**Background**

A university flight-research group studies how a blended-wing aircraft handles at high lift with no fin. It needs an unmanned, battery-electric, propeller-driven one to carry its own experiments. It flies from a paved model strip in dry weather.

**Goals**

- Carry a 0.3 kg experiment, and send airspeed and a forward view to the ground.
- Be stable in pitch without ballast, with or without the experiment, and hold its heading without a fin.
- Take off within 100 m.
- Draw 1,300 W at 22.2 V, for at least 8 minutes at full power.
- Keep wheels and legs out of the airflow in flight.
- Stay controllable if the propulsion supply fails.
- Let one person make the propeller dead from outside, at least 0.8 m from it, while the controls stay live.

**Constraints**

- Size in flying shape, with the propeller stopped level: at most 1.7 m long, 2.2 m wide and 0.45 m high. For the van, it must come apart with hand tools to 1.2 m wide.
- Mass ready to fly, without the experiment: 7 kg.
- Loads: 2 N m about the hinge of each control surface, and 230 N along each wheel leg.
- Landing: touchdown on two wheels at a sink rate of 1.2 m/s.
- On the ground, only the wheels may touch the strip up to 10° nose up. The wheels must turn round within 4 m. The aircraft must not sit on its tail when the batteries are out.
- Ten aircraft a year, built by a small model-aircraft workshop. It has no capacity for large moulds, and the largest piece its machines can form is 350 × 350 × 600 mm.

---

**Where the weight has to sit**

A blended wing has no tail arm, so balance comes first. I choose a planform of about 1.5 m², 1,500 mm long and 2,000 mm in span, with a mean chord near 1 m. I estimate its neutral point at 704 mm behind the beak, and that needs a flight test. The balance point must lie ahead of it.

The propeller can pull from the beak or push from the tail. At the beak it would turn in front of the cameras and the airspeed probe, and take the best place for the battery. I put it at the tail. Motor, propeller and spinner weigh 0.44 kg there, so the heavy pack goes as far forward as it fits, on a sled that slides down a 35° slope into the beak. Its centre is then about 125 mm behind the beak, and the balance point comes to 655 mm. With the 1.56 kg pack at 655 mm instead, the balance would move aft by 1.56 × 530 / 8.05 = 103 mm, behind the neutral point.

Full power is 1,300 / 22.2 = 59 A, which suits an 80 A controller and fuse. A 12 Ah pack gives 12 / 59 h = 12 minutes, or nearly 10 if a fifth stays in it. The drive is a bought 450 rpm/V outrunner with a 14 × 9 inch propeller on its shaft.

For control power, a regulator on the main pack would save most of 165 g but die with that pack. I use a separate 6.6 V pack. Four elevon servos at 3 A and seven small units at 1 A draw 19 A with all of them stalled, and a back-up feed to the flight controller comes on top; the pack's protection opens at 30 A. Each pack has its own loop key in a well on the head, more than 1 m ahead of the propeller.

**A skin in pieces that the machines can form**

Laminated skins would be light, but they need large moulds for ten aircraft a year. I sinter the skin from PA12 powder, which also gives me ribs, ducts and servo mounts in the same piece. The wall is 0.8 mm: 3.3 m² × 0.8 mm × 1 g/cm³ is already 2.6 kg, and every further 0.2 mm would add 0.66 kg. Five centre sections and seven a side keep within the machine; the body section is 338 × 332 mm in plan. Lattice frames close the seams, 8 mm nubs locate the sections, and epoxy joins them.

Printed nylon alone is a poor spar, so carbon tubes run through it. The main spar is 18 × 16 mm. If one main leg pushes 230 N, 78 mm outboard of the body's side rib, the moment is 18 N m. Over a section modulus of 215 mm³ that is 83 MPa if the spar takes it alone, which is modest for carbon tube.

The outer wings come off at 542 mm from the centre line. Each has about 0.16 m² of the area, so at 3 g it lifts 28 N, some 150 mm outboard of the joint: 4.2 N m. A 10 × 8 mm tube sliding in the rear spar sees 4,200 / 58 = 72 MPa. Two screwed tabs stop the wing turning about it.

**Steering without a fin**

One elevon a side gives pitch and roll, but cannot add drag on one side without also rolling the aircraft. I split each into two, so that the flight controller can spread the inner and outer surfaces of one side for yaw. Four surfaces move from 50° up to 20° down.

Each has a standard servo of 2 N m rated and 3.2 N m peak. Arm and horn are both 18 mm, so the torque passes one to one. Near the end of travel the lever shrinks to about 14 mm and the M3 pushrod carries 2 / 0.014 = 143 N, or 32 MPa in its core. The surfaces turn on 3 mm carbon rods in reamed bores. Servo, rod and linkage are all reached from the wing root with the outer wing off.

**Wheels that disappear**

Fixed legs are simpler but stand in the airflow. Three bought electric retracts fold the nose leg aft and the main legs forward. The nose leg is the heaviest, at about 0.18 kg with its steering; taken at the axle that is 0.38 N m, and air drag adds about 0.2 N m, against 1 N m rated.

Each fork slides on a 12 × 8 mm aluminium 7075 tube against a 6.1 N/mm spring. With 3 mm of preload and 35 mm of stroke it ends at 38 × 6.1 = 232 N and stores 4.4 J. The nose strut turns ±25°. Its servo gives 0.3 × 15 / 12 = 0.38 N m at the tiller, against about 25 N × 0.7 × 8 mm = 0.14 N m of tyre scrub.

One wide door per bay would hang further down, so I use two leaves, each 37.6 mm wide. Gooseneck levers swing them clear of the sill, and one small servo drives both through bent wire links. Even with the full 245 Pa of dynamic pressure at 20 m/s on both leaves, the hinge torque is 2 × 2.75 N × 43 mm = 0.24 N m. One link of each pair works at uneven levers, which makes that 0.27 N m at the servo, against 0.3 N m rated. The doors' weight and friction come on top, so that margin isn't shown until they have been worked under this load.

**Leads, building and service**

The cameras stand in two star-shaped eyes, whose open floors let in cooling air; the airspeed probe sits in the left one. The long leads run through rings in the frames and are laid in as the sections are bonded, so they are hard to replace later. The main legs' units unplug in their bays, the elevon servos at the wing roots and the nose leg's units on the power board.

The legs are built on the bench and fitted into open sections with their doors. The centre sections go together along the keel tube, with the nose bonded on in front of it. Then come the spars, the sides, the elevons and the outer wings. The avionics tray goes in through the hatch, followed by the propeller and the battery sled, which two thumb screws hold. The hatch and the loop keys come last.

**Against the brief**

- Size: met, at 1,500 × 2,000 × 365 mm. With the outer wings off it is 1,084 mm wide.
- Piece size and yearly ten: met; the largest pieces, the flanks, are 338 × 376 mm in plan and under 350 mm high, against 350 × 350 × 600 mm, and no moulds are needed.
- Mass: missed. Printed skin and elevons 3.94 kg, tubes 0.23, legs 0.36, gear drives and doors 0.56, propeller drive 0.44, packs 1.79 and electronics 0.73 make 8.05 kg, and wiring adds about 0.4 kg. Taking the 1.45 kg excess out of the print would leave 2.49 kg, less than its bare skin weighs. So I need the buyer's answer before release: will 8.45 kg do, or shall I work out foam cores under glass cloth, which need no large moulds but more handwork and a new balance? The model has no such cores.
- Payload: met for mass, on the avionics tray. The free strip ahead of the boards is only about 25 mm long, so the experiment must be slim; I need its size from the buyer. Flying weight is then 86 N.
- Take-off: I estimate 75 m, from 45 to 52 N of static thrust. The 12-inch propeller that ground clearance calls for gives a tenth less; if drag and rolling take a third of the thrust, the run grows to 75 × 0.67 / 0.57 = 88 m. To be tested.
- Power and duration: met by calculation, with 12 minutes against 8.
- Pitch stability: 49 mm, or 5% of the mean chord, and the payload adds about 1%. To be tested. The cambered section needs all elevons about 23° up in level flight, which leaves only 27° of up travel; whether that raises the nose at take-off must be worked out before release.
- Heading: to be tested. Yaw authority is small, so this stays open: the yawing moment of the spread elevons must first be worked out against the hull's own, and if it falls short, the outer pair must grow.
- Airspeed and forward view: the probe, cameras, telemetry radio and video transmitter are on board; range, and the probe's reading inside the eye, are to be tested.
- Clean belly: met; the doors shut without seals, which dry weather allows.
- Control after a propulsion fault, and the safe key: met; the second pack feeds the servos and backs up the flight controller, and the key is 1.1 m from the propeller, against 0.8 m.
- Hinge moment: met, but 2 N m is exactly the servo's rated torque; only its 3.2 N m peak lies above it.
- Leg load and landing: 8.75 kg at 1.2 m/s is 6.3 J, and two springs take 8.8 J, so the springs meet it by calculation while the wing still carries the weight. Without that lift, 86 N × 35 mm adds 3 J and they reach their stops; to cover that, the stroke must grow to about 40 mm at the same end force. The printed decks and the retracts' locks are to be tested in a drop. Only greased friction damps the legs, so it may bounce; if the drop shows that, they need a damper.
- Ground clearance: met on extended legs, at 12°. Missed with the legs fully compressed, when the blades touch at about 9°; a hard, nose-high landing can cost a propeller. Before release the propeller must shrink to 12 inches, which clears about 11°, with a faster-turning motor to keep the 1,300 W. That costs about a tenth of the thrust and lengthens the take-off run. The model still has the 14-inch propeller and its 450 rpm/V motor.
- Turning: met; the outer wheel runs a circle of about 3.3 m.
- Batteries out: met by calculation. The balance point moves to about 805 mm, still ahead of the main axles at 841 mm. The 2.5° nose-up stance takes about a third of those 36 mm, so the margin is thin, and the first aircraft must be weighed without packs and hatch.

design.py (build123d, millimetres) builds the pieces and their assembly, and ends with product, the parts list, where each made piece names the folder of its shop programs. Its other words: bodies: what moves as one, the first standing still; joins: how the copies of a body hold; joints: a tree, each at 0 in the pose drawn; stops: copies that meet at the end of a range; loops: pins that close a linkage; springs: their two ends; cables: drawn only; order: each copy with the way it comes from, and how far; show: about six seconds of the product at work; yearly: how many are made in a year; spec: the ratings, loads, sizes and flows of such a product; drives: what moves each axis; tools: tool points with their payload; balances: it walks, flies, swims or balances. Part 1 of 3:

FILE: design.py
"""Casper: a blended-wing UAV with a pusher propeller, four elevons and a retracting tricycle gear behind six doors.

X runs aft from the beak, Y to the right wing, Z up. Skin pieces have their origin at the beak.
"""
import math
from collections import namedtuple
from functools import cache

from build123d import *


# ---- Skin
# Each row guides one chord, from the centre line to the raked tip:
# leading point, trailing point, heights of the upper face, heights of the lower face.
CHORD_SHARES = (0, 0.015, 0.07, 0.17, 0.31, 0.48, 0.66, 0.82, 0.95, 1)
SKIN_ROWS = [
    ((-7, 0, 0), (1514, 0, -5), (103, 190, 229, 207, 169, 128, 78, 41), (-17, -55, -114, -153, -141, -86, -30, -38)),
    ((14, 65, 0), (1472, 28, -6), (101, 186, 223, 203, 170, 130, 86, 44), (-16, -54, -111, -149, -141, -91, -36, -32)),
    ((75, 128, 0), (1414, 62, -7), (87, 170, 208, 196, 167, 131, 92, 56), (-15, -53, -107, -143, -136, -93, -42, -32)),
    ((161, 185, 0), (1404, 125, -8), (66, 140, 181, 181, 155, 124, 89, 49), (-14, -48, -96, -130, -122, -84, -41, -24)),
    ((276, 230, -1), (1398, 215, -8), (47, 105, 139, 150, 135, 110, 78, 34), (-13, -43, -83, -110, -100, -68, -30, -16)),
    ((327, 262, -8), (1383, 305, -9), (29, 83, 120, 136, 124, 97, 64, 24), (-18, -42, -72, -85, -67, -35, -14, -8)),
    ((365, 298, -16), (1353, 430, -9), (15, 66, 103, 122, 114, 93, 62, 25), (-23, -34, -46, -40, -17, -2, 1, -4)),
    ((438, 365, -28), (1299, 620, -5), (-3, 38, 72, 90, 88, 74, 52, 21), (-35, -38, -35, -18, 2, 13, 12, 0)),
    ((513, 441, -38), (1239, 820, -1), (-19, 10, 38, 60, 68, 61, 44, 20), (-45, -46, -39, -19, 7, 20, 17, 2)),
    ((555, 489, -44), (1200, 945, 0), (-28, -4, 20, 41, 55, 52, 38, 18), (-51, -50, -43, -23, 2, 17, 16, 1)),
    ((571, 507, -46), (1186, 990, 1), (-36, -22, -6, 12, 35, 37, 23, 11), (-48, -45, -38, -20, 12, 24, 15, 2)),
    ((574, 510, -47), (1183, 1000, 1), (-45, -40, -28, -10, 24, 32, 15, 5), (-45, -40, -28, -10, 24, 32, 15, 5)),
]
UPPER, LOWER = 1, -1
RIGHT, LEFT = 1, -1
SIDES = (LEFT, RIGHT)
HEIGHT = 146  # of the beak over the belly
WALL = 0.8
EDGE = 1  # trailing edge and tip edge are blunt
SEAMS_X = (176, 505, 839, 1165)  # the skin is divided to suit the printer
SEAMS_Y = (166, 542, 880)
WING_SPLIT = 956  # between fore wing and aft wing
NOSE_SEAM, HEAD_SEAM, BODY_SEAM, BACK_SEAM = SEAMS_X
ROOT_SEAM, WING_SEAM, TIP_SEAM = SEAMS_Y
BEYOND = 1600  # clear of the aircraft in every direction
GAP = 0.8  # round doors and elevons
LEAD_IN, M3_CLEAR = 0.3, 3.4

# ---- Eyes
EYE_Y, EYE_Z = 136, 89
STAR_POINTS, STAR_TIP_R, STAR_ROOT_R = 12, 22, 15
BARREL_D, BARREL_FRONT = 18, 131
EYE_FLOOR = NOSE_SEAM - 3
SPOKES, SPOKE = 3, 2  # hold the camera in the open floor, where the cooling air comes in

# ---- Air data
PITOT_MOUTH, PITOT_LENGTH = (166, -EYE_Y, EYE_Z + 14), 20  # in the left eye's top flute
STATIC_X, STATIC_Y, STATIC_TOP = 330, 120, -88  # a flush port on each side of the belly
NIPPLE_D, AIR_BORE = 4, 2

# ---- Ribs, spars and keel
RIB, FLANGE, BAR = 0.8, 6, 5  # thickness, rim and bars of a lattice rib
NUB_D, NUB_LENGTH, NUB_INSET, TIP_NUB = 8, 4, 9, (1075, 21)
GLUE_PLAY = 0.3
MAIN_SPAR_X, MAIN_SPAR_Z, MAIN_SPAR_D, HANGER = 807, 24, 18, 14
REAR_SPAR_X, REAR_SPAR_Z, REAR_SPAR_D = 972, 34, 12
SPAR_LENGTH = 2 * WING_SEAM - 2  # both end at the wing roots
KEEL_Z, KEEL_D, KEEL_LENGTH = 50, 12, 1000
TUBE_WALL = 1
DUCT_Z, DUCT_D = 76, 26  # cable way along the body
POST_Y, PHASE_Z = 83, 50  # the motor's leads have a way of their own, through the frames' right posts
GEAR_PORT_X, WING_PORT_X, PORT_Z, PORT_D = 690, 910, 60, 12  # cable ways across the span
FLANK_RIB_Y, WING_RIB_Y, TUBE_END_RIB_Y = 354, 660, 770
BODY_FRAME_X, BACK_FRAME_X, NOSE_BEAM_X = 650, 1000, 278

# ---- Wing roots
# Each outer wing has one tube, which slides into the rear spar, and two tabs. All three are bonded in while the wing sits on the body.
WING_TUBE_D, WING_TUBE_PLAY, WING_TUBE_IN, WING_TUBE_LENGTH = 10, 0.1, 110, 344
WING_TABS = {"body": (690, -16), "back": (870, 14)}  # x and underside, by row of sections
TAB_WIDTH, TAB_REACH, TAB_GRIP, TAB_THICK, TAB_PAD, TAB_PLAY = 14, 14, 10, 8, 3, 1
TAB_SCREW_Y = WING_SEAM - TAB_REACH / 2

# ---- Plugs
# Each has the width, height and depth of its keyed nose, and the length of its grip.
Connector = namedtuple("Connector", "width height depth grip")
SERVO_PLUG, XT60 = Connector(8, 2.6, 8, 6), Connector(13.5, 6.2, 8, 10)
SHROUD, SOCKET_BACK, HOLDER = 1, 6, 1.5  # a socket's wall and its solid end, and the wall that is printed round it
XT90_MOUTH, CONTACT_GRIP = (19.2, 8.4), 0.04

# ---- Hatch, key well, tray and shelves
HATCH_X, HATCH_LENGTH, HATCH_WIDTH, HATCH_R = 335, 260, 160, 45
HATCH_SEAT, HATCH_GAP, HATCH_LEDGE, FINGER_D = 196, 0.4, 8, 18
MAGNET_D, MAGNET_H = 10, 3
MAGNETS = [(HATCH_X + dx, y) for dx in (-75, 75) for y in (-69, 69)]
WELL_X, WELL_Y, WELL_FLOOR, WELL_SIZE = 335, 115, 168, (50, 52)  # both loop keys are pulled from outside, 1.1 m ahead of the propeller
KEYS = [(WELL_X, WELL_Y + dy, WELL_FLOOR) for dy in (-13, 13)]  # propeller, controls
KEY_HOLES = 32  # XT90 panel socket
KEY_SCREWS = [(x + side * KEY_HOLES / 2, y, z) for x, y, z in KEYS for side in SIDES]
RAIL_Y, RAIL_TOP, PLY = 46, 58, 3
TRAY_TOP, TRAY_HALF, AVIONICS_TRAY = RAIL_TOP + PLY, 54, (283, 451)
TRAY_SCREWS = [(x, side * RAIL_Y) for x in (292, 442) for side in SIDES]
SPACER_LENGTH, PCB = 6, 1.6
CONTROLLER_AT, CONTROLLER_HOLES = (330, 0), 30.5  # the 30.5 mm M3 flight controller pattern
BOARD_AT, BOARD_SIZE, BOARD_HOLES = (400, 0), (80, 56), (72, 48)
BOARD_SOCKETS = {"rail": (-31, 9), "controller": (-33, -10), "steering": (-22, -22), "nose retract": (-11, -22), "nose doors": (-11, 22),
                 **{f"{name} {what}": (x, y) for name, y in (("left", -22), ("right", 22)) for what, x in (("doors", 0), ("retract", 11), ("inner elevon", 22))},
                 "left outer elevon": (34, -6), "right outer elevon": (34, 6)}
MODULES = {  # place and size: the power parts on the shelf behind the right eye, the others on the tray
    "Current sensor": ((245, 76, RAIL_TOP), (38, 24, 13)), "Fuse holder": ((245, 107, RAIL_TOP), (32, 14, 16)), "Speed controller": ((235, EYE_Y, RAIL_TOP), (68, 30, 9)),
    "Receiver": ((322, 42, TRAY_TOP), (28, 16, 7)), "Airspeed sensor": ((322, -42, TRAY_TOP), (26, 16, 9)),
    "Telemetry radio": ((405, -42, TRAY_TOP), (40, 16, 7)), "Video transmitter": ((410, 42, TRAY_TOP), (36, 16, 7))}
FUSE_BODY, FUSE_BLADE, FUSE_PITCH = (29.2, 8.9, 21.6), (8, 0.8, 12.7), 16.4  # ISO 8820-3 maxi blade fuse
COMPASS_AT, COMPASS_SIZE = (488, -135, RAIL_TOP), (24, 24, 9)  # on a shelf, across the hull from the motor's current

# ---- Battery sled
# Both packs are strapped to the sled on the bench. It slides in through the hatch and down into the beak, against a padded bulkhead.
# It has its origin on that bulkhead, and X up its slope.
SLED_AT, SLED_SLOPE, SLED_ENDS, PAD = (58, 0, -14), 35, (2, 275), 5
BATTERY_SIZE, PROTECTION_SIZE = (190, 72, 60), (10, 64, 50)  # the pack's own board lies under its sleeve at the back
CONTROL_PACK_X, CONTROL_PACK_SIZE = 215, (52, 72, 27)
STRAPS_X, CONTROL_STRAP_X, STRAP_WIDTH, STRAP = (55, 150), CONTROL_PACK_X + CONTROL_PACK_SIZE[0] / 2, 20, 1.5
THUMB_SCREWS = [(258, side * RAIL_Y) for side in SIDES]

# ---- Landing gear
# A retract has its origin on the pivot, X along the raised leg and Z up. The nose leg folds aft, the main legs forward.
# On its wheels the aircraft stands 2.5 degrees nose up, also without its packs, and the propeller clears the ground to 12.
NOSE_PIVOT_X, NOSE_PIVOT_Z, NOSE_RAKE, NOSE_THROW = 208, -70, 3, 90
MAIN_Y, MAIN_PIVOT_Z, MAIN_RAKE, MAIN_THROW = 244, -45, -1, 100
RETRACT_X, RETRACT_BRIDGE, RETRACT_TOP, RETRACT_HALF, RETRACT_FLANGE, RETRACT_REACH = (-22, 64), 21, 36, 15, 3, 24
TRUNNION_X, TRUNNION_HALF, TRUNNION_FACE, TRUNNION_HOLES, PIVOT_D = (-12, 18), 11, 12, (-6, 8), 8
DECK_SCREWS = [(x, y) for x in (-15, 58) for y in (-19.5, 19.5)]
DECK_X, DECK_TOP = (RETRACT_X[0] - 18, RETRACT_X[1] + 4), RETRACT_TOP + 2.5
BRACE, BRACE_REACH, BRACE_LIP, BRACE_LIP_WIDTH, BRACE_PLAY = 0.9, 160, 1.2, 6, 0.5  # the walls that tie a main deck to the skin
BRACE_LEANS = {1: 8, -1: 21}  # inboard and outboard, each to the skin just outside its sill
LEG, TYRE_D, TYRE_WIDTH, STROKE = 217, 80, 23.6, 35
STRUT_D, STRUT_BORE, STRUT_START, STRUT_END, STRUT_LEAD = 12, 8, -16, 137, 0.5
SPIGOT_D, SPIGOT_END = STRUT_D - 0.06, TRUNNION_X[1]  # turns in the trunnion's 12 mm bore
CLIP_D, CLIP_GROOVE = 10, 1.25  # DIN 6799
CLIP_X = TRUNNION_X[0] - 0.2 - CLIP_GROOVE
DOWEL_D, SEAT_PIN_X, GUIDE_PIN_X, KEY_HOLE = 3, 21.5, 130, 3.1
DOWEL_FIT, DOWEL_SLIP = DOWEL_D - 0.02, DOWEL_D + 0.35  # pressed into the strut, and free in the spring's seat
SEAT_D, SEAT_END, SEAT_PILOT, GUIDE_D, GUIDE_BORE = 22, 25, 3, 15, STRUT_D + 0.3
# Each spring takes 4.4 J in its stroke, at 230 N; the greased fork's friction on the strut damps it.
SPRING_WIRE, SPRING_D, SPRING_COILS, SPRING_FITTED, SPRING_FREE = 2.5, 21, 10, 72, 75
FORK_BODY, FORK_INSIDE, FORK_OUTSIDE, CROWN_END, HUB_D = 18, 13.5, 20, 174, 30
AXLE_D, AXLE_SLEEVE_D = 5, 7
AXLE_FIT = AXLE_D - 0.08  # the ISO 8750 coiled pin is 5.3 across before it goes in, and holds by its spring
TILLER_X, TILLER_R, STEER_SERVO_Y, STEER_RANGE, BRACKET = 23.5, 15, -24, 25, 3

# ---- Doors
# A bay has its origin midway between its hinges at the pivot end, X along the hinges and Z inward.
NOSE_BAY_AT, NOSE_BAY_PITCH = (184, 0, -72.5), 11.5
MAIN_BAY_AT, MAIN_BAY_PITCH, MAIN_BAY_ROLL = (832, MAIN_Y, -71), 0.5, 29
BAY_LENGTH, DOOR_WIDTH, HINGE_Y, SILL, SILL_WALL = 300, 38, 62, -4, 1.2
GOOSENECKS_X, GOOSENECK_R, GOOSENECK_FRONT = (122, 281), 31, 2  # the inner radius and the straight arm's front clear the sill
GOOSENECKS = ((3, 7), (4, 4))  # thickness and depth: the one near the door's middle carries its air load
FOOT_Y, FOOT_SIZE, PEG_D = 27, (4, 7, 2.5), 2.5
DOOR_STOP_X = BAY_LENGTH / 2  # where only the fork's slim shank passes
PEG_HOLE, PEG_SLOT, PEG_HOLE_DEPTH = PEG_D + 0.3, 4.2, 2.3  # a round hole locates each door on its lever, and a slot along the hinge lines it up
LEVER_START, LEVER_END, LUG, LINK_X = 116, 296, 5, 293
LEVER_HUB_D, LEVER_BORE, LEVER_HOLLOW = 7.5, 10, (125.5, 280)
POWDER_HOLE, POWDER_HOLES_X = 4.5, (129, 202, 275)
DOOR_PIN, DOOR_PIN_PROUD, DOOR_PIN_FIT = 16, 4, DOWEL_D - 0.06  # ISO 8745: the grooves bite in the lug, and pliers draw the pin
ARM_R, ARM, ARM_ANGLE, MICRO_ARM_Z = 12, 2, 45, 11  # the small servo's arm
ARM_OFFSET = ARM_R * math.sin(math.radians(ARM_ANGLE))
MICRO_HOLES, MICRO_BODY, MICRO_WIDTH, MICRO_DEPTH = (-8.5, 19.5), (-6, 17), 12, 18  # the 23 x 12 servo size
WIRE_D, WIRE_BEND_R, WIRE_HOLE = 1.5, 2.25, 1.7
KEEPER_D, KEEPER_BORE, KEEPER = 5, WIRE_D - 0.08, 1  # a push-on clip, over its sprung teeth
WIRE_PIN = (-3.5, 1.5)  # a link's straight ends, from the middle of the arms that they pass
KEEPER_SEAT = ARM / 2 + 0.2
DOOR_LINK, LINK_KINK = math.hypot(HINGE_Y, ARM_OFFSET), 5  # the kink is opened or pinched until the door shuts on its stop
STEER_SERVO_AT = (TILLER_X + MICRO_ARM_Z, STEER_SERVO_Y, TILLER_R - ARM_R)

# ---- Elevons
# The balance point lies 5% of the mean chord ahead of the neutral point. The section's tail droops, so in level flight
# all four stand about 23 degrees above it. The flight controller holds yaw by spreading the inner and outer elevon of one side.
# Each has the x of its hinge, the y of its open and shut ends, and its nose's radii from the one to the other.
# Servo, pushrod and hinge rod are reached from the wing root, with the outer wing off.
Elevon = namedtuple("Elevon", "x open_y shut_y nose_r")
STRIP = 20  # of fixed wing on each side of the root, in which a pushrod runs
INNER = Elevon(1180, WING_SEAM - STRIP, ROOT_SEAM, (42, 55, 78))
OUTER = Elevon(1110, WING_SEAM + STRIP, TIP_SEAM, (48, 32.5, 16))
ELEVON_Z, ELEVON_UP, ELEVON_DOWN = 20, -50, 20
HINGE_ROD_D, HINGE_BORE, HINGE_ROD_GRIP, HINGE_BOSS = 3, 3.05, 10, 10  # the bores are reamed
HINGE_SOCKET, ROD_RECESS = HINGE_ROD_GRIP + 2.5, 5  # at a rod's far end, and at the root, where pliers reach it
SET_INSERT_Z = 10  # a set screw holds each hinge rod
SERVO_AHEAD, SERVO_Z, SERVO_ARM_Z = 102, 30, 16  # from the hinge to the servo's output
SERVO_IN = GAP + SERVO_ARM_Z  # from the open end to the servo's plate
HORN_R, HORN_LEAN = 18, -(ELEVON_UP + ELEVON_DOWN) / 2  # arm and horn stand upright in the middle of the range
SERVO_HOLES = [(x, y) for x in (-14, 34) for y in (-5, 5)]  # the 48 x 10 standard servo pattern
BUSH_LENGTH, BUSH_D = 5.4, 4.8
ROD_END_WIDTH, ROD_END_REACH, PUSHROD_INSET, PUSHROD_LENGTH = 5, 20, 10, 82

# ---- Propeller drive
# The drive has its origin at the tail's point and Z aft along the shaft.
TAIL_POINT, THRUST_TILT = (1500, 0, -3), 4
SPINNER_ROWS = [(0, 0), (4, -5), (12, -20), (23, -49), (31, -80)]  # radius, z
SPINNER_BASE = SPINNER_ROWS[-1][1]
TAIL_CUT = SPINNER_BASE - 1.5  # the tail's point turns as the spinner
BACKPLATE_D, BACKPLATE_FACE, BACKPLATE_WEB, BACKPLATE_RIM = 53, -71, 2.5, 4.5
SPINNER_SCREW_R, SPINNER_SCREW_Z = 29.8, (SPINNER_BASE + BACKPLATE_FACE) / 2
PROP_HUB, STUD_D = 12, 8  # M8 propeller stud
BACKPLATE_BORE, BACKPLATE_LEAD = STUD_D + 0.1, 0.5
STUD_END = BACKPLATE_FACE + PROP_HUB + 13
BLADE_ROWS = [  # radius, chord, thickness, pitch angle, lean forward: a 14 x 9 inch pusher
    (8, 18, 10, 0, 0), (32, 19, 9, 14, 0), (58, 29, 6, 31, 0), (85, 33, 4.5, 23, 1),
    (115, 30, 3.5, 17, 3), (145, 22, 2.5, 14, 6), (166, 14, 1.6, 12, 8), (178, 6, 1, 12, 9)]
MOTOR_D, MOTOR_BELL, MOTOR_BASE, MOTOR_BASE_R = 50, (-124, -84), -134, 22
MOTOR_HOLE_CIRCLE, MOTOR_PLATE = 30, 3  # four M4 on a 30 mm circle
MOUNT_WEB_Y, MOUNT_WEB = 29, 2.4  # two webs carry the motor's screws into the upper and lower skin
PLATE_SCREWS = [(side * MOUNT_WEB_Y, y) for side in SIDES for y in (-12, 12)]
SCOOP_RAMP, SCOOP_HALF = ((1178, -51), (1300, -13)), 22  # flush air scoop in the belly, ahead of the motor
BULKHEAD = MOTOR_BASE - MOTOR_PLATE

# ---- Frames of the units, in the aircraft
DRIVE = Pos(TAIL_POINT) * Rot(0, 90 + THRUST_TILT, 0) * Rot(0, 0, 90)
FORWARD = Rot(0, 0, 180)
SLED = Pos(SLED_AT) * Rot(0, -SLED_SLOPE, 0)
NOSE_GEAR = Pos(NOSE_PIVOT_X, 0, NOSE_PIVOT_Z) * Rot(0, NOSE_RAKE, 0)
NOSE_BAY = Pos(NOSE_BAY_AT) * Rot(0, NOSE_BAY_PITCH, 0)
MAIN_GEAR = {side: Pos(MAIN_SPAR_X, side * MAIN_Y, MAIN_PIVOT_Z) * FORWARD * Rot(0, MAIN_RAKE, 0) for side in (LEFT, RIGHT)}
MAIN_BAY = {side: Pos(MAIN_BAY_AT[0], side * MAIN_BAY_AT[1], MAIN_BAY_AT[2]) * FORWARD * Rot(0, MAIN_BAY_PITCH, 0) * Rot(-side * MAIN_BAY_ROLL, 0, 0)
            for side in (LEFT, RIGHT)}
STANDING = (Align.CENTER, Align.CENTER, Align.MIN)
X, Y, Z = Vector(1, 0, 0), Vector(0, 1, 0), Vector(0, 0, 1)
HORN = (HORN_R * Z).rotate(Axis.Y, HORN_LEAN)


# ======== Plain features

def block(x0, x1, y0, y1, z0, z1, mode=Mode.ADD):
    """A box between two corners."""
    with Locations((min(x0, x1), min(y0, y1), min(z0, z1))):
        Box(abs(x1 - x0), abs(y1 - y0), abs(z1 - z0), align=Align.MIN, mode=mode)


def facing(at, way):
    """A place whose Z points that way."""
    return Plane(Vector(at), z_dir=way).location


def place(at, z, x):
    """A place whose Z and X point those ways."""
    return Plane(Vector(at), x_dir=x, z_dir=z).location


def boss(at, way, d, length, mode=Mode.ADD):
    """A cylinder that starts at a point."""
    with Locations(facing(at, way)):
        Cylinder(d / 2, length, align=STANDING, mode=mode)


def bore(at, way, d, length):
    boss(at, way, d, length, Mode.SUBTRACT)


def seat(at, way, d, length, lead=0.4):
    """A bore with a lead-in at its mouth."""
    bore(at, way, d, length)
    with Locations(facing(at, way)):
        Cone(d / 2 + lead, d / 2, lead, align=STANDING, mode=Mode.SUBTRACT)


def turned(*outline):
    """A solid of revolution about Z through (radius, z) corners."""
    with BuildPart() as solid:
        with BuildSketch(Plane.XZ):
            Polygon(*outline, align=None)
        revolve(axis=Axis.Z)
    return solid.part


def sleeve(outer, inner, length, lead=LEAD_IN):
    """A tube along Z with broken outer edges."""
    a, b = inner / 2, outer / 2
    return turned((a, 0), (b - lead, 0), (b, lead), (b, length - lead), (b - lead, length), (a, length))


def at_y(y):
    """The plane across the span at y; its sketches have X aft and Y up, and it faces left."""
    return Plane.XZ.offset(-y)


def other_hand(piece):
    with BuildPart() as mirrored:
        add(piece)
        mirror(about=Plane.XZ, mode=Mode.REPLACE)
    return mirrored.part


# ======== The skin

def spline_weights(count, t):
    """The points that count at t (0 to 1) on a clamped cubic B-spline, each with its weight."""
    spans = count - 3
    first = min(max(int(t * spans), 0), spans - 1)
    knots = [min(max(k - 3, 0), spans) for k in range(first, first + 7)]
    weights = [1.0]
    for degree in (1, 2, 3):
        shares = [(t * spans - knots[k]) / (knots[k + degree] - knots[k]) for k in range(4 - degree, 4)]
        passed = [w * s for w, s in zip(weights, shares)]
        weights = [w - out + gained for w, out, gained in zip(weights + [0], passed + [0], [0] + passed)]
    return list(enumerate(weights, first))


@cache
def guide_points(face):
    """The rows of one face as points, from the left tip to the right."""
    rows = []
    for lead, trail, upper, lower in SKIN_ROWS:
        levels = [lead[2], *(z + face * EDGE / 2 for z in (*(upper if face == UPPER else lower), trail[2]))]
        rows.append([(lead[0] + (trail[0] - lead[0]) * s, lead[1] + (trail[1] - lead[1]) * s, z) for s, z in zip(CHORD_SHARES, levels)])
    return [[(x, -y, z) for x, y, z in row] for row in rows[:0:-1]] + rows


def skin_point(face, chord, span, depth=0):
    """The point at chord (0 to 1) and span (-1 to 1), at a depth under the skin."""
    rows = guide_points(face)
    terms = [(a * b, rows[j][i]) for j, a in spline_weights(len(rows), (span + 1) / 2) for i, b in spline_weights(len(CHORD_SHARES), chord)]
    here = Vector(*(sum(w * p[k] for w, p in terms) for k in range(3)))
    if not depth:
        return here
    aft, out = skin_point(face, chord + 1e-4, span) - here, skin_point(face, chord, span + 1e-4) - here
    return here - aft.cross(out).normalized() * face * depth


def boundary(holds, outside, inside):
    """Where a condition begins to hold between two values."""
    for _ in range(15):
        middle = (outside + inside) / 2
        outside, inside = (outside, middle) if holds(middle) else (middle, inside)
    return inside


@cache
def headroom(x, y):
    """Lowest and highest z that stay a rib's rim inside the skin at x, y."""
    def chord_y(span):
        lead, trail = skin_point(UPPER, 0, span), skin_point(UPPER, 1, span)
        return lead.Y + (trail.Y - lead.Y) * min(max((x - lead.X) / (trail.X - lead.X), 0), 1)

    span = boundary(lambda s: chord_y(s) > abs(y), 0, 1)
    chord = boundary(lambda c: skin_point(UPPER, c, span).X > x, 0, 1)
    if chord < 0.01 or span > 0.97:
        return [0, 0]
    levels = [(skin_point(face, chord, span).Z, skin_point(face, chord, span, 1).Z) for face in (LOWER, UPPER)]
    return [z + FLANGE / (under - z) for z, under in levels]


SPANS = [k / 40 for k in range(-20, 41)]  # from the left flank to the right tip


@cache
def skin():
    """Body and right wing as one solid, lofted through its sections."""
    chords = [k / 7 for k in range(8)]

    def curve(face, span):
        ways = [(skin_point(face, c + 1e-6, span) - skin_point(face, c - 1e-6, span)) / 2e-6 for c in (0, 1)]
        return Edge.make_spline([skin_point(face, c, span) for c in chords], ways, parameters=chords, scale=False)

    return Solid.make_loft([Wire([curve(UPPER, s), Edge.make_line(skin_point(UPPER, 1, s), skin_point(LOWER, 1, s)), curve(LOWER, s)]) for s in SPANS])


@cache
def room():
    """The hollow inside the skin. It stops short of the chine, the trailing edge and the tip, which are solid."""
    def chords(span):
        clear = lambda c: (skin_point(UPPER, c, span, WALL) - skin_point(LOWER, c, span, WALL)).Z
        first, last = boundary(lambda c: clear(c) > 4, 0, 0.3), boundary(lambda c: clear(c) > 1, 1, 0.3)
        return [first + (last - first) * k / 28 for k in range(29)]

    rows = [(span, chords(span)) for span in (*SPANS[1:-5], 0.89, 0.905, 0.92, 0.935, 0.95, 0.96, 0.97, 0.98)]
    top, bottom = (Face.make_surface_from_array_of_points([[skin_point(face, c, span, WALL) for c in row] for span, row in rows], tol=0.01, min_deg=3, max_deg=3)
                   for face in (UPPER, LOWER))
    return Solid(Shell([top, bottom, *map(Face.make_surface_from_curves, top.edges(), bottom.edges())]))


def shell(x0, x1, y0, y1, *inside):
    """The skin between two pairs of seams, with all that is printed inside it."""
    with BuildPart() as hollow:
        add(room())
        block(x0 - 0.5, x1 + 0.5, y0 - 0.5, y1 + 0.5, -BEYOND, BEYOND, Mode.INTERSECT)
        add(inside, mode=Mode.SUBTRACT)
    with BuildPart() as section:
        add(skin())
        block(x0, x1, y0, y1, -BEYOND, BEYOND, Mode.INTERSECT)
        add(hollow.part, mode=Mode.SUBTRACT)
    return section.part


# ======== Ribs and frames

def lattice(plane, thickness, extent, posts, clear, rings, sockets=(), floor=-160, roof=230, beam=False, braced=True):
    """A plate with windows between its posts, and a diagonal in each high one.
    rings are (place, z, bore, outside diameter, length); sockets take the next section's nubs; beam keeps a bar at the height of the keel."""
    with BuildSketch() as windows:
        for bay, (a, b) in enumerate(zip(posts, posts[1:])):
            a += FLANGE if a == extent[0] else BAR / 2
            b -= FLANGE if b == extent[1] else BAR / 2
            cuts = [(u, max(clear(u)[0], floor + FLANGE), min(clear(u)[1], roof - FLANGE)) for u in (a + (b - a) * k / 5 for k in range(6))]
            cuts = [(u, low, high) for u, low, high in cuts if high - low > FLANGE]
            if len(cuts) < 2:
                continue
            Polygon(*[(u, low) for u, low, _ in cuts], *[(u, high) for u, _, high in cuts[::-1]], align=None)
            first, last = cuts[0], cuts[-1]
            if max(high - low for _, low, high in cuts) > 80 and braced:
                rising = bay % 2
                ends = (first[0], first[1] + 2 if rising else first[2] - 2), (last[0], last[2] - 2 if rising else last[1] + 2)
                SlotArc(Edge.make_line(*ends), BAR - 1, mode=Mode.SUBTRACT)
        if beam:
            with Locations((0, KEEL_Z)):
                Rectangle(BEYOND, 2 * (RAIL_TOP - KEEL_Z), mode=Mode.SUBTRACT)
    with BuildPart() as plate:
        block(extent[0] - 2, extent[1] + 2, floor, roof, -thickness / 2, thickness / 2)
        if windows.sketch_local:
            extrude(windows.sketch, thickness, both=True, mode=Mode.SUBTRACT)
        for u, z, _, outer, length in rings:
            boss((u, z, -length / 2), Z, outer, length)
        for u, z, d, _, length in rings:
            if d:
                bore((u, z, -length), Z, d, 2 * length)
        if sockets:
            with Locations(*sockets):
                Cylinder(NUB_D / 2 + 2.5, 2 * NUB_LENGTH)
                Cylinder(NUB_D / 2 + 0.15, NUB_LENGTH, align=(Align.CENTER, Align.CENTER, Align.MAX), mode=Mode.SUBTRACT)
    return plane.location * plate.part


def collar(u, z, d):
    """The ring that a spar or the keel is bonded in."""
    return u, z, d + GLUE_PLAY, d + GLUE_PLAY + 3, 10


def grommet(u, z, d, length=3):
    return u, z, d, d + 6, length


@cache
def rib(y, row, floor=-160):
    """The lattice rib at y in one row of sections. On a seam, each neighbour has half of it. Beside an elevon or its servo it is solid."""
    root, tip = abs(y) == WING_SEAM, abs(y) == TIP_SEAM
    main_spar = collar(MAIN_SPAR_X, MAIN_SPAR_Z, MAIN_SPAR_D)
    rear_spar, wing_tube = (collar(REAR_SPAR_X, REAR_SPAR_Z, d) for d in (REAR_SPAR_D, WING_TUBE_D))
    gear_port, wing_port = ([grommet(x, PORT_Z, PORT_D)] for x in (GEAR_PORT_X, WING_PORT_X))
    hinge_boss = lambda e: [(e.x, ELEVON_Z, 0, 9, 2 * HINGE_SOCKET + 3)] * (abs(y) == e.shut_y)
    extent, posts, rings = {
        "head": ((NOSE_SEAM, HEAD_SEAM), (NOSE_SEAM, NOSE_BEAM_X, 390, HEAD_SEAM), []),
        "body": ((HEAD_SEAM, BODY_SEAM), (HEAD_SEAM, 600, GEAR_PORT_X, MAIN_SPAR_X, BODY_SEAM), [main_spar, *gear_port * (abs(y) == ROOT_SEAM)]),
        "back": ((BODY_SEAM, BACK_SEAM), (BODY_SEAM, WING_PORT_X, REAR_SPAR_X, 1056 if root else 1096), [rear_spar, *wing_port * (not root)]),
        "tail": ((BACK_SEAM, TAIL_POINT[0]), (), hinge_boss(INNER)),
        "fore": ((600, WING_SPLIT), (600, 780, WING_PORT_X, WING_SPLIT), wing_port * root),
        "aft": ((WING_SPLIT, TAIL_POINT[0]), () if root or tip else (REAR_SPAR_X, 1070), [(*TIP_NUB, 0, NUB_D + 4, 2 * NUB_LENGTH + 3), *hinge_boss(OUTER)] if tip else [wing_tube]),
    }[row]
    thickness = 2 * RIB if abs(y) in (*SEAMS_Y, MAIN_Y) else RIB
    return lattice(at_y(y), thickness, extent, posts, lambda x: headroom(x, y), rings, floor=floor)


def nub_places(x, y0, y1):
    """The two nubs that locate neighbours on the seam at x. Where the leading edge crosses it, the outer one stands beside the last rib."""
    last = min(y1 - NUB_INSET, {HEAD_SEAM: FLANK_RIB_Y, WING_SPLIT: TUBE_END_RIB_Y}.get(x, BEYOND) - 6.5)
    drop = 20 if y0 < 0 else 10 if x == BACK_SEAM else 0
    return [(y, round(sum(headroom(x, y)) / 2) - drop) for y in (y0 + NUB_INSET, last)]


@cache
def frame(x, y0, y1):
    """The lattice frame across the aircraft at x, between two seams."""
    posts = {-ROOT_SEAM: (y0, -POST_Y, 0, POST_Y, y1), ROOT_SEAM: (y0, MAIN_Y, FLANK_RIB_Y, 448, y1), WING_SEAM: (y0, WING_RIB_Y, TUBE_END_RIB_Y)}[y0]
    rings = [collar(0, KEEL_Z, KEEL_D), grommet(0, DUCT_Z, DUCT_D), grommet(POST_Y, PHASE_Z, PORT_D)] if y0 < 0 else []
    thickness, sockets = (2 * RIB, nub_places(x, y0, y1)) if x in (*SEAMS_X, WING_SPLIT) else (RIB, [])
    return lattice(Plane.YZ.offset(x), thickness, (y0, y1), posts, lambda y: headroom(x, y), rings, sockets, beam=x == HEAD_SEAM and y0 < 0)


@cache
def nose_frame():
    """The frame behind the eyes. Its middle is solid below, where it carries the nose leg, and open above for the battery."""
    rings = [(side * EYE_Y, EYE_Z, 2 * STAR_TIP_R + 1, 2 * STAR_TIP_R + 9, 2 * RIB) for side in SIDES]
    with BuildPart() as wall:
        add(lattice(Plane.YZ.offset(NOSE_SEAM), 2 * RIB, (-200, 200), (-162, -62, 62, 162), lambda y: headroom(NOSE_SEAM, y), rings,
                    nub_places(NOSE_SEAM, -ROOT_SEAM, ROOT_SEAM), beam=True, braced=False))
        block(NOSE_SEAM - RIB, NOSE_SEAM + RIB, -62, 62, -160, KEEL_Z)
    return wall.part


def nubs(x, y0, y1, first=0):
    """Nubs on a section's front face."""
    with Locations(*[facing((x, y, z), -X) for y, z in nub_places(x, y0, y1)[first:]]):
        Cone(NUB_D / 2, NUB_D / 2 - 0.6, NUB_LENGTH, align=STANDING)


def gear_deck(web_top):
    """The plate that a retract is screwed to, with its insert bosses and webs. Its pivot end runs into a frame."""
    top, ends = DECK_TOP, DECK_X
    with BuildPart() as deck:
        block(*ends, -RETRACT_REACH - 1, RETRACT_REACH + 1, RETRACT_TOP, top)
        block(*ends, -RIB, RIB, top, web_top)
        for x, y in DECK_SCREWS:
            boss((x, y, top), Z, 9, 6)
            with BuildSketch(Plane.YZ.offset(x)):
                Polygon((0, top), (y, top), (y, top + 5), (0, web_top - 1), align=None)
            extrude(amount=1, both=True)
        for x, y in DECK_SCREWS:
            bore((x, y, RETRACT_TOP), Z, 4, 7.5)
    return deck.part


def deck_braces():
    """A web up from a main deck and a wall down from each of its edges, which lead the wheel's drag into the upper and lower skin.
    Each has a lip along its front edge. The walls begin at the front screws, clear of the door pins."""
    (back, front), first, edge = DECK_X, DECK_SCREWS[-1][0], RETRACT_REACH + BRACE_PLAY
    with BuildPart() as braces:
        block(back, front, -RIB / 2, RIB / 2, DECK_TOP, DECK_TOP + BRACE_REACH)
        block(front - BRACE_LIP, front, -BRACE_LIP_WIDTH, BRACE_LIP_WIDTH, DECK_TOP, DECK_TOP + BRACE_REACH)
        for side, lean in BRACE_LEANS.items():
            line = [(edge, DECK_TOP), (edge, RETRACT_TOP), (edge + BRACE_REACH * math.tan(math.radians(lean)), RETRACT_TOP - BRACE_REACH)]
            for width, length in ((BRACE, first - back), (BRACE_LIP_WIDTH, BRACE_LIP)):
                with BuildSketch(Plane.YZ.offset(first)):
                    Polygon(*[(side * y, z) for y, z in line], *[(side * (y + width), z) for y, z in line[::-1]], align=None)
                extrude(amount=length, dir=-X)
    return braces.part


def holder(connector, at):
    """The block that a socket is bonded in; at is the socket's mouth."""
    half_width, half_height = (size / 2 + SHROUD + HOLDER for size in connector[:2])
    with BuildPart() as solid:
        block(-half_width, half_width, -half_height, half_height, -connector.depth - SOCKET_BACK, 0)
    return at * solid.part


def open_holder(connector, at):
    half_width, half_height = (size / 2 + SHROUD + 0.1 for size in connector[:2])
    with Locations(at):
        block(-half_width, half_width, -half_height, half_height, -connector.depth - SOCKET_BACK, 0, Mode.SUBTRACT)


def servo_sockets(side):
    """The mouths of one side's sockets. The extension leads behind them stay in the hull, and each unit unplugs at its own opening."""
    beside_rib = side * (MAIN_Y - 4)
    return {"doors": place((GEAR_PORT_X - 22, beside_rib, 10), -Z, X), "retract": place((GEAR_PORT_X + 14, beside_rib, 10), -Z, X),
            "inner elevon": place((INNER.x - SERVO_AHEAD - 28, side * (WING_SEAM - 25), 50), side * Y, Z),
            "outer elevon": place((WING_PORT_X, side * WING_SEAM, PORT_Z), side * Y, X)}


def control_socket():
    """The mouth of the control pack's socket, behind the key well."""
    return place((WELL_X + WELL_SIZE[0] / 2 + 10, WELL_Y - WELL_SIZE[1] / 2, WELL_FLOOR + 4), -Y, X)


@cache
def bay_fittings():
    """The sill round a bay, its four hinge lugs and the plate for its servo."""
    servo_face = LINK_X + MICRO_ARM_Z
    with BuildPart() as fittings:
        block(-SILL_WALL, BAY_LENGTH + SILL_WALL, -DOOR_WIDTH - GAP - SILL_WALL, DOOR_WIDTH + GAP + SILL_WALL, -30, SILL)
        block(BAY_LENGTH, BAY_LENGTH + SILL_WALL, -HINGE_Y, HINGE_Y, -30, SILL)  # braces the two lugs that take the links' push
        for side in (LEFT, RIGHT):
            for x, way in ((LEVER_START - 0.3 - LUG, X), (LEVER_END + 0.3 + LUG, -X)):
                block(x, x + way.X * LUG, side * HINGE_Y - 4.5, side * HINGE_Y + 4.5, -30, 4)
                seat((x, side * HINGE_Y, 0), way, DOOR_PIN_FIT, LUG, 0.3)
        block(servo_face, servo_face + 5, -13, 24, -30, ARM_OFFSET + 9)
        block(servo_face, servo_face + 5, MICRO_BODY[0] - 0.2, MICRO_BODY[1] + 0.2, ARM_OFFSET - MICRO_WIDTH / 2 - 0.2, ARM_OFFSET + MICRO_WIDTH / 2 + 0.2, Mode.SUBTRACT)
        for y in MICRO_HOLES:
            bore((servo_face, y, ARM_OFFSET), X, 1.7, 5)
    return fittings.part


def open_bay(bay):
    """Cuts the opening, and leaves a stop on each sill for the doors' stiffeners."""
    with Locations(bay):
        block(0, BAY_LENGTH, -DOOR_WIDTH - GAP, DOOR_WIDTH + GAP, -40, 0, Mode.SUBTRACT)
        for side in (LEFT, RIGHT):
            block(DOOR_STOP_X - 6, DOOR_STOP_X + 6, side * (FOOT_Y - 1.5), side * (DOOR_WIDTH + 6), SILL, SILL + 2.5)
            block(DOOR_STOP_X - 6, DOOR_STOP_X + 6, side * (DOOR_WIDTH + GAP + 0.6), side * (DOOR_WIDTH + 6), SILL - 3, SILL)


def hatch_prism(grow, z0, z1):
    with BuildPart() as prism:
        with BuildSketch(Plane.XY.offset(z0)):
            with Locations((HATCH_X, 0)):
                RectangleRounded(HATCH_LENGTH + 2 * grow, HATCH_WIDTH + 2 * grow, HATCH_R + grow)
        extrude(amount=z1 - z0)
    return prism.part


def star(tip_r, root_r):
    """The outlines of both eyes, seen from ahead."""
    with BuildSketch(Plane.YZ.offset(EYE_FLOOR)) as eyes:
        with Locations((-EYE_Y, EYE_Z), (EYE_Y, EYE_Z)):
            Polygon(*[Vector(root_r if k % 2 else tip_r, 0).rotate(Axis.Z, k * 180 / STAR_POINTS) for k in range(2 * STAR_POINTS)], align=None)
    return eyes.sketch


def inward(e):
    """The way from an elevon's open end to its shut end."""
    return Y if e.shut_y > e.open_y else -Y


def inset(e, distance):
    """The y at a distance from an elevon's open end."""
    return e.open_y + inward(e).Y * distance


def elevon_space(e, grow):
    """An elevon's round nose and all that lies behind its hinge, grown by a clearance and run on past both ends."""
    first, last = inset(e, -RIB), e.shut_y + 2 * inward(e).Y
    with BuildPart() as space:
        with BuildSketch(Plane.XY.offset(ELEVON_Z)):
            with BuildLine():
                nose = Spline(*[(e.x + r + grow, y) for r, y in zip(e.nose_r, (first, (first + last) / 2, last))])
                Polyline(nose @ 1, (e.x, last), (e.x, first), nose @ 0)
            make_face()
        revolve(axis=Axis((e.x, 0, ELEVON_Z), Y))
        block(e.x, BEYOND, first, last, -100, 130)
    return space.part


def servo_at(e, distance=SERVO_IN):
    """The point on a servo's output axis, at a distance from its elevon's open end."""
    return Vector(e.x - SERVO_AHEAD, inset(e, distance), SERVO_Z)


def servo_mount(e):
    """A plate from skin to skin for an elevon's servo, with a web across each end."""
    x = servo_at(e).X
    with BuildPart() as mount:
        block(x - 24, x + 44, inset(e, SERVO_IN), inset(e, SERVO_IN + 2 * RIB), -20, 100)
        block(x - 24 - RIB, x - 24, inset(e, -STRIP - 1), inset(e, SERVO_IN + 8), -20, 100)
        block(x + 44, x + 44 + RIB, inset(e, 4), inset(e, SERVO_IN + 24), -20, 100)
        block(x - 18, x + 38, inset(e, SERVO_IN), inset(e, SERVO_IN + 8), SERVO_Z - 9, SERVO_Z + 9)
        block(x - 10.3, x + 30.3, inset(e, SERVO_IN), inset(e, SERVO_IN + 8), SERVO_Z - 10.3, SERVO_Z + 10.3, Mode.SUBTRACT)
        for dx, dz in SERVO_HOLES:
            bore(servo_at(e) + Vector(dx, 0, dz), inward(e), 2.3, 8)
    return mount.part


def hinge_post(e):
    """The boss that carries a hinge rod across the fixed strip, and the one for its set screw."""
    with BuildPart() as post:
        boss((e.x, e.open_y, ELEVON_Z), -inward(e), 11, STRIP + 1)
        boss((e.x, inset(e, -STRIP / 2), ELEVON_Z), -Z, 9, 30)
    return post.part


def open_hinge_post(e):
    bore((e.x, WING_SEAM, ELEVON_Z), inward(e), 8, ROD_RECESS)
    seat((e.x, inset(e, ROD_RECESS - STRIP), ELEVON_Z), inward(e), HINGE_BORE, STRIP - ROD_RECESS)
    bore((e.x, inset(e, -STRIP / 2), SET_INSERT_Z), -Z, 5.5, 10)
    bore((e.x, inset(e, -STRIP / 2), SET_INSERT_Z), Z, 4, 7)
    bore((e.x, inset(e, -STRIP / 2), ELEVON_Z), -Z, 3.2, 10)


def open_linkage(e):
    """The window from the wing root to an elevon's servo, pushrod and horn."""
    x = servo_at(e).X
    with BuildSketch(at_y(WING_SEAM)) as window:
        Polygon((x - 20, SERVO_Z - 12), (x + 40, SERVO_Z - 12), (e.x - 25, ELEVON_Z + 8), (e.x + 17, ELEVON_Z + 8), (e.x + 17, ELEVON_Z + 19.5),
                (e.x, ELEVON_Z + 23.5), (x, SERVO_Z + 26), (x - 20, SERVO_Z + 26), align=None)
    extrude(window.sketch, STRIP + 3, dir=inward(e), mode=Mode.SUBTRACT)


def cove(e):
    """The room that an elevon takes from the wing."""
    with BuildPart() as cut:
        add(elevon_space(e, GAP))
        block(0, BEYOND, e.open_y, inset(e, -5), -BEYOND, BEYOND, Mode.SUBTRACT)
    return cut.part


def root_pad(row):
    """The pad under a wing's tab."""
    x, z = WING_TABS[row]
    with BuildPart() as pad:
        block(x - TAB_WIDTH / 2, x + TAB_WIDTH / 2, WING_SEAM - TAB_REACH, WING_SEAM + 1, z - 20, z)
    return pad.part


def open_for_tab(row):
    """The tab's way in, and a slot for its screw."""
    x, z = WING_TABS[row]
    block(x - TAB_WIDTH / 2 - TAB_PLAY, x + TAB_WIDTH / 2 + TAB_PLAY, WING_SEAM - 3, WING_SEAM + 1, z, z + TAB_THICK + TAB_PLAY, Mode.SUBTRACT)
    for top, width in ((z, M3_CLEAR), (z - TAB_PAD, 6)):
        with BuildSketch(Plane.XY.offset(top)) as slot:
            with Locations((x, TAB_SCREW_Y)):
                SlotCenterToCenter(2 * TAB_PLAY, width)
        extrude(slot.sketch, -25, mode=Mode.SUBTRACT)


def tab_pocket(row):
    """Holds a wing's tab, and ties it to the lower skin."""
    x, z = WING_TABS[row]
    with BuildPart() as pocket:
        block(x - TAB_WIDTH / 2 - 1.5, x + TAB_WIDTH / 2 + 1.5, WING_SEAM - 1, WING_SEAM + TAB_GRIP + 1.2, z - 20, z + TAB_THICK + 1.5)
    return pocket.part


def open_pocket(row):
    x, z = WING_TABS[row]
    block(x - TAB_WIDTH / 2 - 0.1, x + TAB_WIDTH / 2 + 0.1, WING_SEAM, WING_SEAM + TAB_GRIP, z - 0.1, z + TAB_THICK + 0.1, Mode.SUBTRACT)


# ======== Centre sections

@cache
def sled_rails():
    """The two channels that the sled slides in, each on a web, with the bosses for its thumb screws."""
    start, end = 25, SLED_ENDS[1] - 7
    low, high = ((SLED * Pos(x, 0, -1)).position for x in (start, end))
    with BuildPart() as rails:
        for side in SIDES:
            with BuildSketch(at_y(side * RAIL_Y)):
                Polygon((low.X, low.Z), (low.X, -100), (NOSE_SEAM, -100), (NOSE_SEAM, KEEL_Z), (high.X, KEEL_Z), (high.X, high.Z), align=None)
            extrude(amount=0.5, both=True)
            with Locations(SLED):
                block(start, end, side * (RAIL_Y - 5), side * (TRAY_HALF + 1.7), -1.6, 0)
                block(start, end - 25, side * (TRAY_HALF + 0.5), side * (TRAY_HALF + 1.7), 0, PLY + 0.5)
                block(start, end - 25, side * (TRAY_HALF - 3), side * (TRAY_HALF + 1.7), PLY + 0.5, PLY + 1.7)
        with Locations(SLED):
            for x, y in THUMB_SCREWS:
                boss((x, y, 0), -Z, 9, 8.5)
                bore((x, y, 0), -Z, 4, 7.5)
    return rails.part


def make_nose():
    with BuildPart() as ducts:
        extrude(star(STAR_TIP_R + 3, STAR_ROOT_R + 1.5), -100)
        extrude(star(STAR_TIP_R + 3, STAR_ROOT_R + 1.5), NOSE_SEAM - EYE_FLOOR + 1)
    with BuildPart() as bulkhead:  # bears on the battery's whole face, with a rib to the beak
        block(-2.4, 0, -BATTERY_SIZE[1] / 2 - 4, BATTERY_SIZE[1] / 2 + 4, -40, 110)
        block(-70, 0, -0.6, 0.6, -40, 110)
    with BuildPart() as inlets:
        extrude(star(STAR_TIP_R, STAR_ROOT_R), NOSE_SEAM - EYE_FLOOR)
        with Locations(*[place((EYE_FLOOR, side * EYE_Y, EYE_Z), X, Z) for side in SIDES]):  # hub and spokes stay
            Cylinder(BARREL_D / 2, 10, mode=Mode.SUBTRACT)
            with PolarLocations(STAR_ROOT_R, SPOKES):
                Box(STAR_TIP_R, SPOKE, 10, mode=Mode.SUBTRACT)
            Cylinder(4.2, NOSE_SEAM - EYE_FLOOR, align=STANDING)
    with BuildPart() as nose:
        add(shell(-10, NOSE_SEAM, -195, 195, nose_frame(), ducts.part, sled_rails(), SLED * bulkhead.part))
        extrude(star(STAR_TIP_R, STAR_ROOT_R), -100, mode=Mode.SUBTRACT)
        add(inlets.part, mode=Mode.SUBTRACT)
        boss(PITOT_MOUTH, X, NIPPLE_D, PITOT_LENGTH)
        bore(PITOT_MOUTH, X, AIR_BORE, PITOT_LENGTH)
    return nose.part

def make_head():
    floor = NOSE_PIVOT_Z + RETRACT_TOP - 3
    with BuildPart() as beam:  # an I-beam behind the nose leg's deck, with a fin along the post of each side rib
        block(NOSE_BEAM_X - RIB / 2, NOSE_BEAM_X + RIB / 2, -ROOT_SEAM - 1, ROOT_SEAM + 1, floor, RAIL_TOP)
        for z in (floor, RAIL_TOP - 1.6):
            block(NOSE_BEAM_X - 3.5, NOSE_BEAM_X + 3.5, -ROOT_SEAM - 1, ROOT_SEAM + 1, z, z + 1.6)
        for side in SIDES:
            block(NOSE_BEAM_X - RIB / 2, NOSE_BEAM_X + RIB / 2, side * (ROOT_SEAM - 7), side * (ROOT_SEAM + 1), -160, 230)
        block(NOSE_BEAM_X - RIB / 2, NOSE_BEAM_X + RIB / 2, -RAIL_Y, RAIL_Y, RAIL_TOP, 134)  # steadies the sled's channels
    with BuildPart() as inside:  # gear deck, keel sleeve, shelves, tray rails and static nipples
        add(NOSE_GEAR * gear_deck(KEEL_Z - NOSE_PIVOT_Z))
        add([beam.part, sled_rails()])
        block(NOSE_SEAM, NOSE_BEAM_X, RAIL_Y + 16, ROOT_SEAM + 1, RAIL_TOP - 1.2, RAIL_TOP)
        block(COMPASS_AT[0] - 14, HEAD_SEAM, -ROOT_SEAM - 1, COMPASS_AT[1] + 14, RAIL_TOP - 1.2, RAIL_TOP)
        boss((NOSE_SEAM, 0, KEEL_Z), X, KEEL_D + 3.6, NOSE_BEAM_X + 4 - NOSE_SEAM)
        bore((NOSE_SEAM + 1, 0, KEEL_Z), X, KEEL_D + GLUE_PLAY, HEAD_SEAM)
        for side in SIDES:
            block(NOSE_BEAM_X, HEAD_SEAM, side * RAIL_Y - 0.5, side * RAIL_Y + 0.5, RAIL_TOP - 11, RAIL_TOP)
            block(NOSE_BEAM_X, HEAD_SEAM, side * RAIL_Y - 3.5, side * RAIL_Y + 3.5, RAIL_TOP - 1, RAIL_TOP)
            boss((STATIC_X, side * STATIC_Y, STATIC_TOP), -Z, NIPPLE_D, 30)
            boss((STATIC_X, side * STATIC_Y, STATIC_TOP - 10), -Z, 2 * NIPPLE_D, 20)
        for x, y in TRAY_SCREWS:
            boss((x, y, RAIL_TOP), -Z, 8, 9)
            bore((x, y, RAIL_TOP), -Z, 2.3, 8)
    with BuildPart() as coaming:
        add(hatch_prism(HATCH_GAP + 1, HATCH_SEAT - 1.2, BEYOND))
        add(hatch_prism(-HATCH_LEDGE, HATCH_SEAT - 2, BEYOND), mode=Mode.SUBTRACT)
        for x, y in MAGNETS:
            boss((x, y, HATCH_SEAT), -Z, MAGNET_D + 5, MAGNET_H + 1.2)
            bore((x, y, HATCH_SEAT), -Z, MAGNET_D + 0.2, MAGNET_H)
    with BuildPart() as well:
        with Locations((WELL_X, WELL_Y, WELL_FLOOR - 2.5)):
            Box(*(size + 2.4 for size in WELL_SIZE), 60, align=STANDING)
        for at in KEY_SCREWS:
            boss(at, -Z, 8, 9)
        add(holder(XT60, control_socket()))
    with BuildPart() as head:
        add(shell(NOSE_SEAM, HEAD_SEAM, -ROOT_SEAM, ROOT_SEAM, nose_frame(), frame(HEAD_SEAM, -ROOT_SEAM, ROOT_SEAM), rib(-ROOT_SEAM, "head"), rib(ROOT_SEAM, "head"),
                  inside.part, coaming.part, well.part, NOSE_BAY * bay_fittings()))
        add(hatch_prism(HATCH_GAP, HATCH_SEAT, BEYOND), mode=Mode.SUBTRACT)
        add(key_well(), mode=Mode.SUBTRACT)
        open_holder(XT60, control_socket())
        open_bay(NOSE_BAY)
        with Locations(*[facing((STATIC_X, side * STATIC_Y, STATIC_TOP), -Z) for side in SIDES]):
            Cylinder(AIR_BORE / 2, 30, align=STANDING, mode=Mode.SUBTRACT)
        nubs(NOSE_SEAM, -ROOT_SEAM, ROOT_SEAM)
    return head.part


def key_well():
    """The room that the loop keys, their sockets and their screws take from the head."""
    with BuildPart() as well:
        with Locations((WELL_X, WELL_Y, WELL_FLOOR)):
            Box(*WELL_SIZE, 60, align=STANDING)
        with Locations(*KEYS):
            Box(23, 12, 20)
        for at in KEY_SCREWS:
            boss(at, -Z, 2.3, 8)
    return well.part


def make_hatch():
    with BuildPart() as skirt:
        add(hatch_prism(2, HATCH_SEAT - 1, BEYOND))
        add(hatch_prism(-1, HATCH_SEAT - 1, BEYOND), mode=Mode.SUBTRACT)
        for x, y in MAGNETS:
            boss((x, y, HATCH_SEAT - 1), Z, MAGNET_D + 4, 40)
    with BuildPart() as hatch:
        add(shell(NOSE_SEAM, HEAD_SEAM, -ROOT_SEAM, ROOT_SEAM, skirt.part))
        add(hatch_prism(0, HATCH_SEAT, BEYOND), mode=Mode.INTERSECT)
        for x, y in MAGNETS:
            bore((x, y, HATCH_SEAT), Z, MAGNET_D + 0.2, MAGNET_H)
        bore((HATCH_X + HATCH_LENGTH / 2 - 25, 25, HATCH_SEAT), Z, FINGER_D, 40)  # for the finger that lifts it
    return hatch.part


def between_seams(x0, x1, y0, y1, row, *inside):
    """A section with a frame at each end, a rib at each side, nubs in front and sockets behind."""
    with BuildPart() as section:
        add(shell(x0, x1, y0, y1, frame(x0, y0, y1), frame(x1, y0, y1), rib(y0, row), rib(y1, row), *inside))
        nubs(x0, y0, y1)
    return section.part


def make_body():
    with BuildPart() as hangers:  # the body hangs on the main spar by a sleeve and a finned post in each side rib
        for side in SIDES:
            block(MAIN_SPAR_X - RIB / 2, MAIN_SPAR_X + RIB / 2, side * (ROOT_SEAM - HANGER), side * (ROOT_SEAM + 1), -160, 230)
            boss((MAIN_SPAR_X, side * (ROOT_SEAM + 1), MAIN_SPAR_Z), -side * Y, MAIN_SPAR_D + 4, HANGER + 3)
    with BuildPart() as body:
        add(between_seams(HEAD_SEAM, BODY_SEAM, -ROOT_SEAM, ROOT_SEAM, "body", frame(BODY_FRAME_X, -ROOT_SEAM, ROOT_SEAM), hangers.part))
        for side in SIDES:
            seat((MAIN_SPAR_X, side * ROOT_SEAM, MAIN_SPAR_Z), -side * Y, MAIN_SPAR_D + GLUE_PLAY, HANGER + 3)
    return body.part


def make_back():
    return between_seams(BODY_SEAM, BACK_SEAM, -ROOT_SEAM, ROOT_SEAM, "back", frame(BACK_FRAME_X, -ROOT_SEAM, ROOT_SEAM))


def scoop(grow, past):
    """The room under the scoop's ramp, grown by a wall and run on past its lip."""
    (x0, z0), (x1, z1) = SCOOP_RAMP
    with BuildPart() as wedge:
        with BuildSketch(Plane.XZ):
            Polygon((x0, z0 + grow), (x0, z0 - 10), (x1 + past, z0 - 10), (x1 + past, z1 + grow), (x1, z1 + grow), align=None)
        extrude(amount=SCOOP_HALF + grow, both=True)
    return wedge.part


def make_tail():
    with BuildPart() as bulkhead:  # carries the motor; air and leads pass its windows
        block(-95, 95, -70, 70, BULKHEAD - 2.5, BULKHEAD)
        for side in SIDES:
            with BuildSketch(Plane.YZ.offset(side * MOUNT_WEB_Y)):
                Polygon((-70, BULKHEAD), (-70, BULKHEAD - 95), (0, BULKHEAD - 25), (70, BULKHEAD - 95), (70, BULKHEAD), align=None)
            extrude(amount=MOUNT_WEB / 2, both=True)
        for x, y in PLATE_SCREWS:
            boss((x, y, BULKHEAD), -Z, 9, 8.5)
            bore((x, y, BULKHEAD), -Z, 4, 7.5)
        with BuildSketch(Plane.XY.offset(BULKHEAD)):
            SlotOverall(62, 44, rotation=90)
            with Locations((-62, -4), (62, -4)):
                SlotOverall(44, 26)
        extrude(amount=-3, mode=Mode.SUBTRACT)
    with BuildPart() as tail:
        add(shell(BACK_SEAM, BEYOND, -ROOT_SEAM, ROOT_SEAM, frame(BACK_SEAM, -ROOT_SEAM, ROOT_SEAM), rib(-ROOT_SEAM, "tail"), rib(ROOT_SEAM, "tail"),
                  DRIVE * bulkhead.part, scoop(RIB, 1)))
        add(scoop(0, 2), mode=Mode.SUBTRACT)
        with Locations(DRIVE):
            block(-100, 100, -100, 100, TAIL_CUT, 50, Mode.SUBTRACT)
        for side in SIDES:
            seat((INNER.x, side * ROOT_SEAM, ELEVON_Z), -side * Y, HINGE_BORE, HINGE_SOCKET)
        nubs(BACK_SEAM, -ROOT_SEAM, ROOT_SEAM)
    return tail.part


# ======== Flanks and wings

@cache
def make_right_shoulder():
    with BuildPart() as shoulder:
        add(shell(NOSE_SEAM, HEAD_SEAM, ROOT_SEAM, WING_SEAM, nose_frame(), frame(HEAD_SEAM, ROOT_SEAM, WING_SEAM), rib(ROOT_SEAM, "head"), rib(FLANK_RIB_Y, "head")))
    return shoulder.part


@cache
def make_right_flank():
    sockets = [servo_sockets(RIGHT)[name] for name in ("doors", "retract")]
    with BuildPart() as saddle:  # hangs the gear deck on the main spar and braces it to both skins
        add(MAIN_GEAR[RIGHT] * gear_deck(MAIN_SPAR_Z - MAIN_PIVOT_Z + 6))
        add(MAIN_GEAR[RIGHT] * deck_braces())
        boss((MAIN_SPAR_X, MAIN_Y - RETRACT_REACH, MAIN_SPAR_Z), Y, MAIN_SPAR_D + 4.5, 2 * RETRACT_REACH)
        for y in (MAIN_Y - 12, MAIN_Y + 12):
            block(MAIN_SPAR_X - 8, MAIN_SPAR_X + 8, y - 1, y + 1, MAIN_PIVOT_Z + RETRACT_TOP + 1.5, MAIN_SPAR_Z)
        bore((MAIN_SPAR_X, ROOT_SEAM, MAIN_SPAR_Z), Y, MAIN_SPAR_D + GLUE_PLAY, WING_SEAM)
    with BuildPart() as flank:
        add(between_seams(HEAD_SEAM, BODY_SEAM, ROOT_SEAM, WING_SEAM, "body", rib(FLANK_RIB_Y, "body"), rib(MAIN_Y, "body", 10), saddle.part,
                          MAIN_BAY[RIGHT] * bay_fittings(), root_pad("body"), *[holder(SERVO_PLUG, at) for at in sockets]))
        open_bay(MAIN_BAY[RIGHT])
        open_for_tab("body")
        for at in sockets:
            open_holder(SERVO_PLUG, at)
    return flank.part


@cache
def make_right_haunch():
    sockets = [servo_sockets(RIGHT)[name] for name in ("inner elevon", "outer elevon")]
    with BuildPart() as haunch:
        add(between_seams(BODY_SEAM, BACK_SEAM, ROOT_SEAM, WING_SEAM, "back", rib(FLANK_RIB_Y, "back"), servo_mount(INNER), root_pad("back"),
                          elevon_space(INNER, GAP + RIB), *[holder(SERVO_PLUG, at) for at in sockets]))
        add(cove(INNER), mode=Mode.SUBTRACT)
        open_linkage(INNER)
        open_for_tab("back")
        for at in sockets:
            open_holder(SERVO_PLUG, at)
    return haunch.part


@cache
def make_right_trailing_edge():
    """The fixed strip beside the inner elevon, which carries its hinge rod."""
    with BuildPart() as wall:
        block(BACK_SEAM - 1, BEYOND, INNER.open_y - 1, INNER.open_y + RIB, -50, 100)
    with BuildPart() as edge:
        add(shell(BACK_SEAM, BEYOND, INNER.open_y, WING_SEAM, frame(BACK_SEAM, ROOT_SEAM, WING_SEAM), rib(WING_SEAM, "tail"), wall.part, hinge_post(INNER)))
        open_hinge_post(INNER)
        open_linkage(INNER)
        bore((INNER.x + 45, WING_SEAM, ELEVON_Z - 2), -Y, 18, 2)  # powder comes out here
        nubs(BACK_SEAM, ROOT_SEAM, WING_SEAM, first=1)
    return edge.part


@cache
def make_right_fore_wing():
    with BuildPart() as wing:
        add(shell(HEAD_SEAM, WING_SPLIT, WING_SEAM, TIP_SEAM, frame(WING_SPLIT, WING_SEAM, TIP_SEAM), rib(WING_SEAM, "fore"), rib(WING_RIB_Y, "fore"), *map(tab_pocket, WING_TABS)))
        for row in WING_TABS:
            open_pocket(row)
    return wing.part
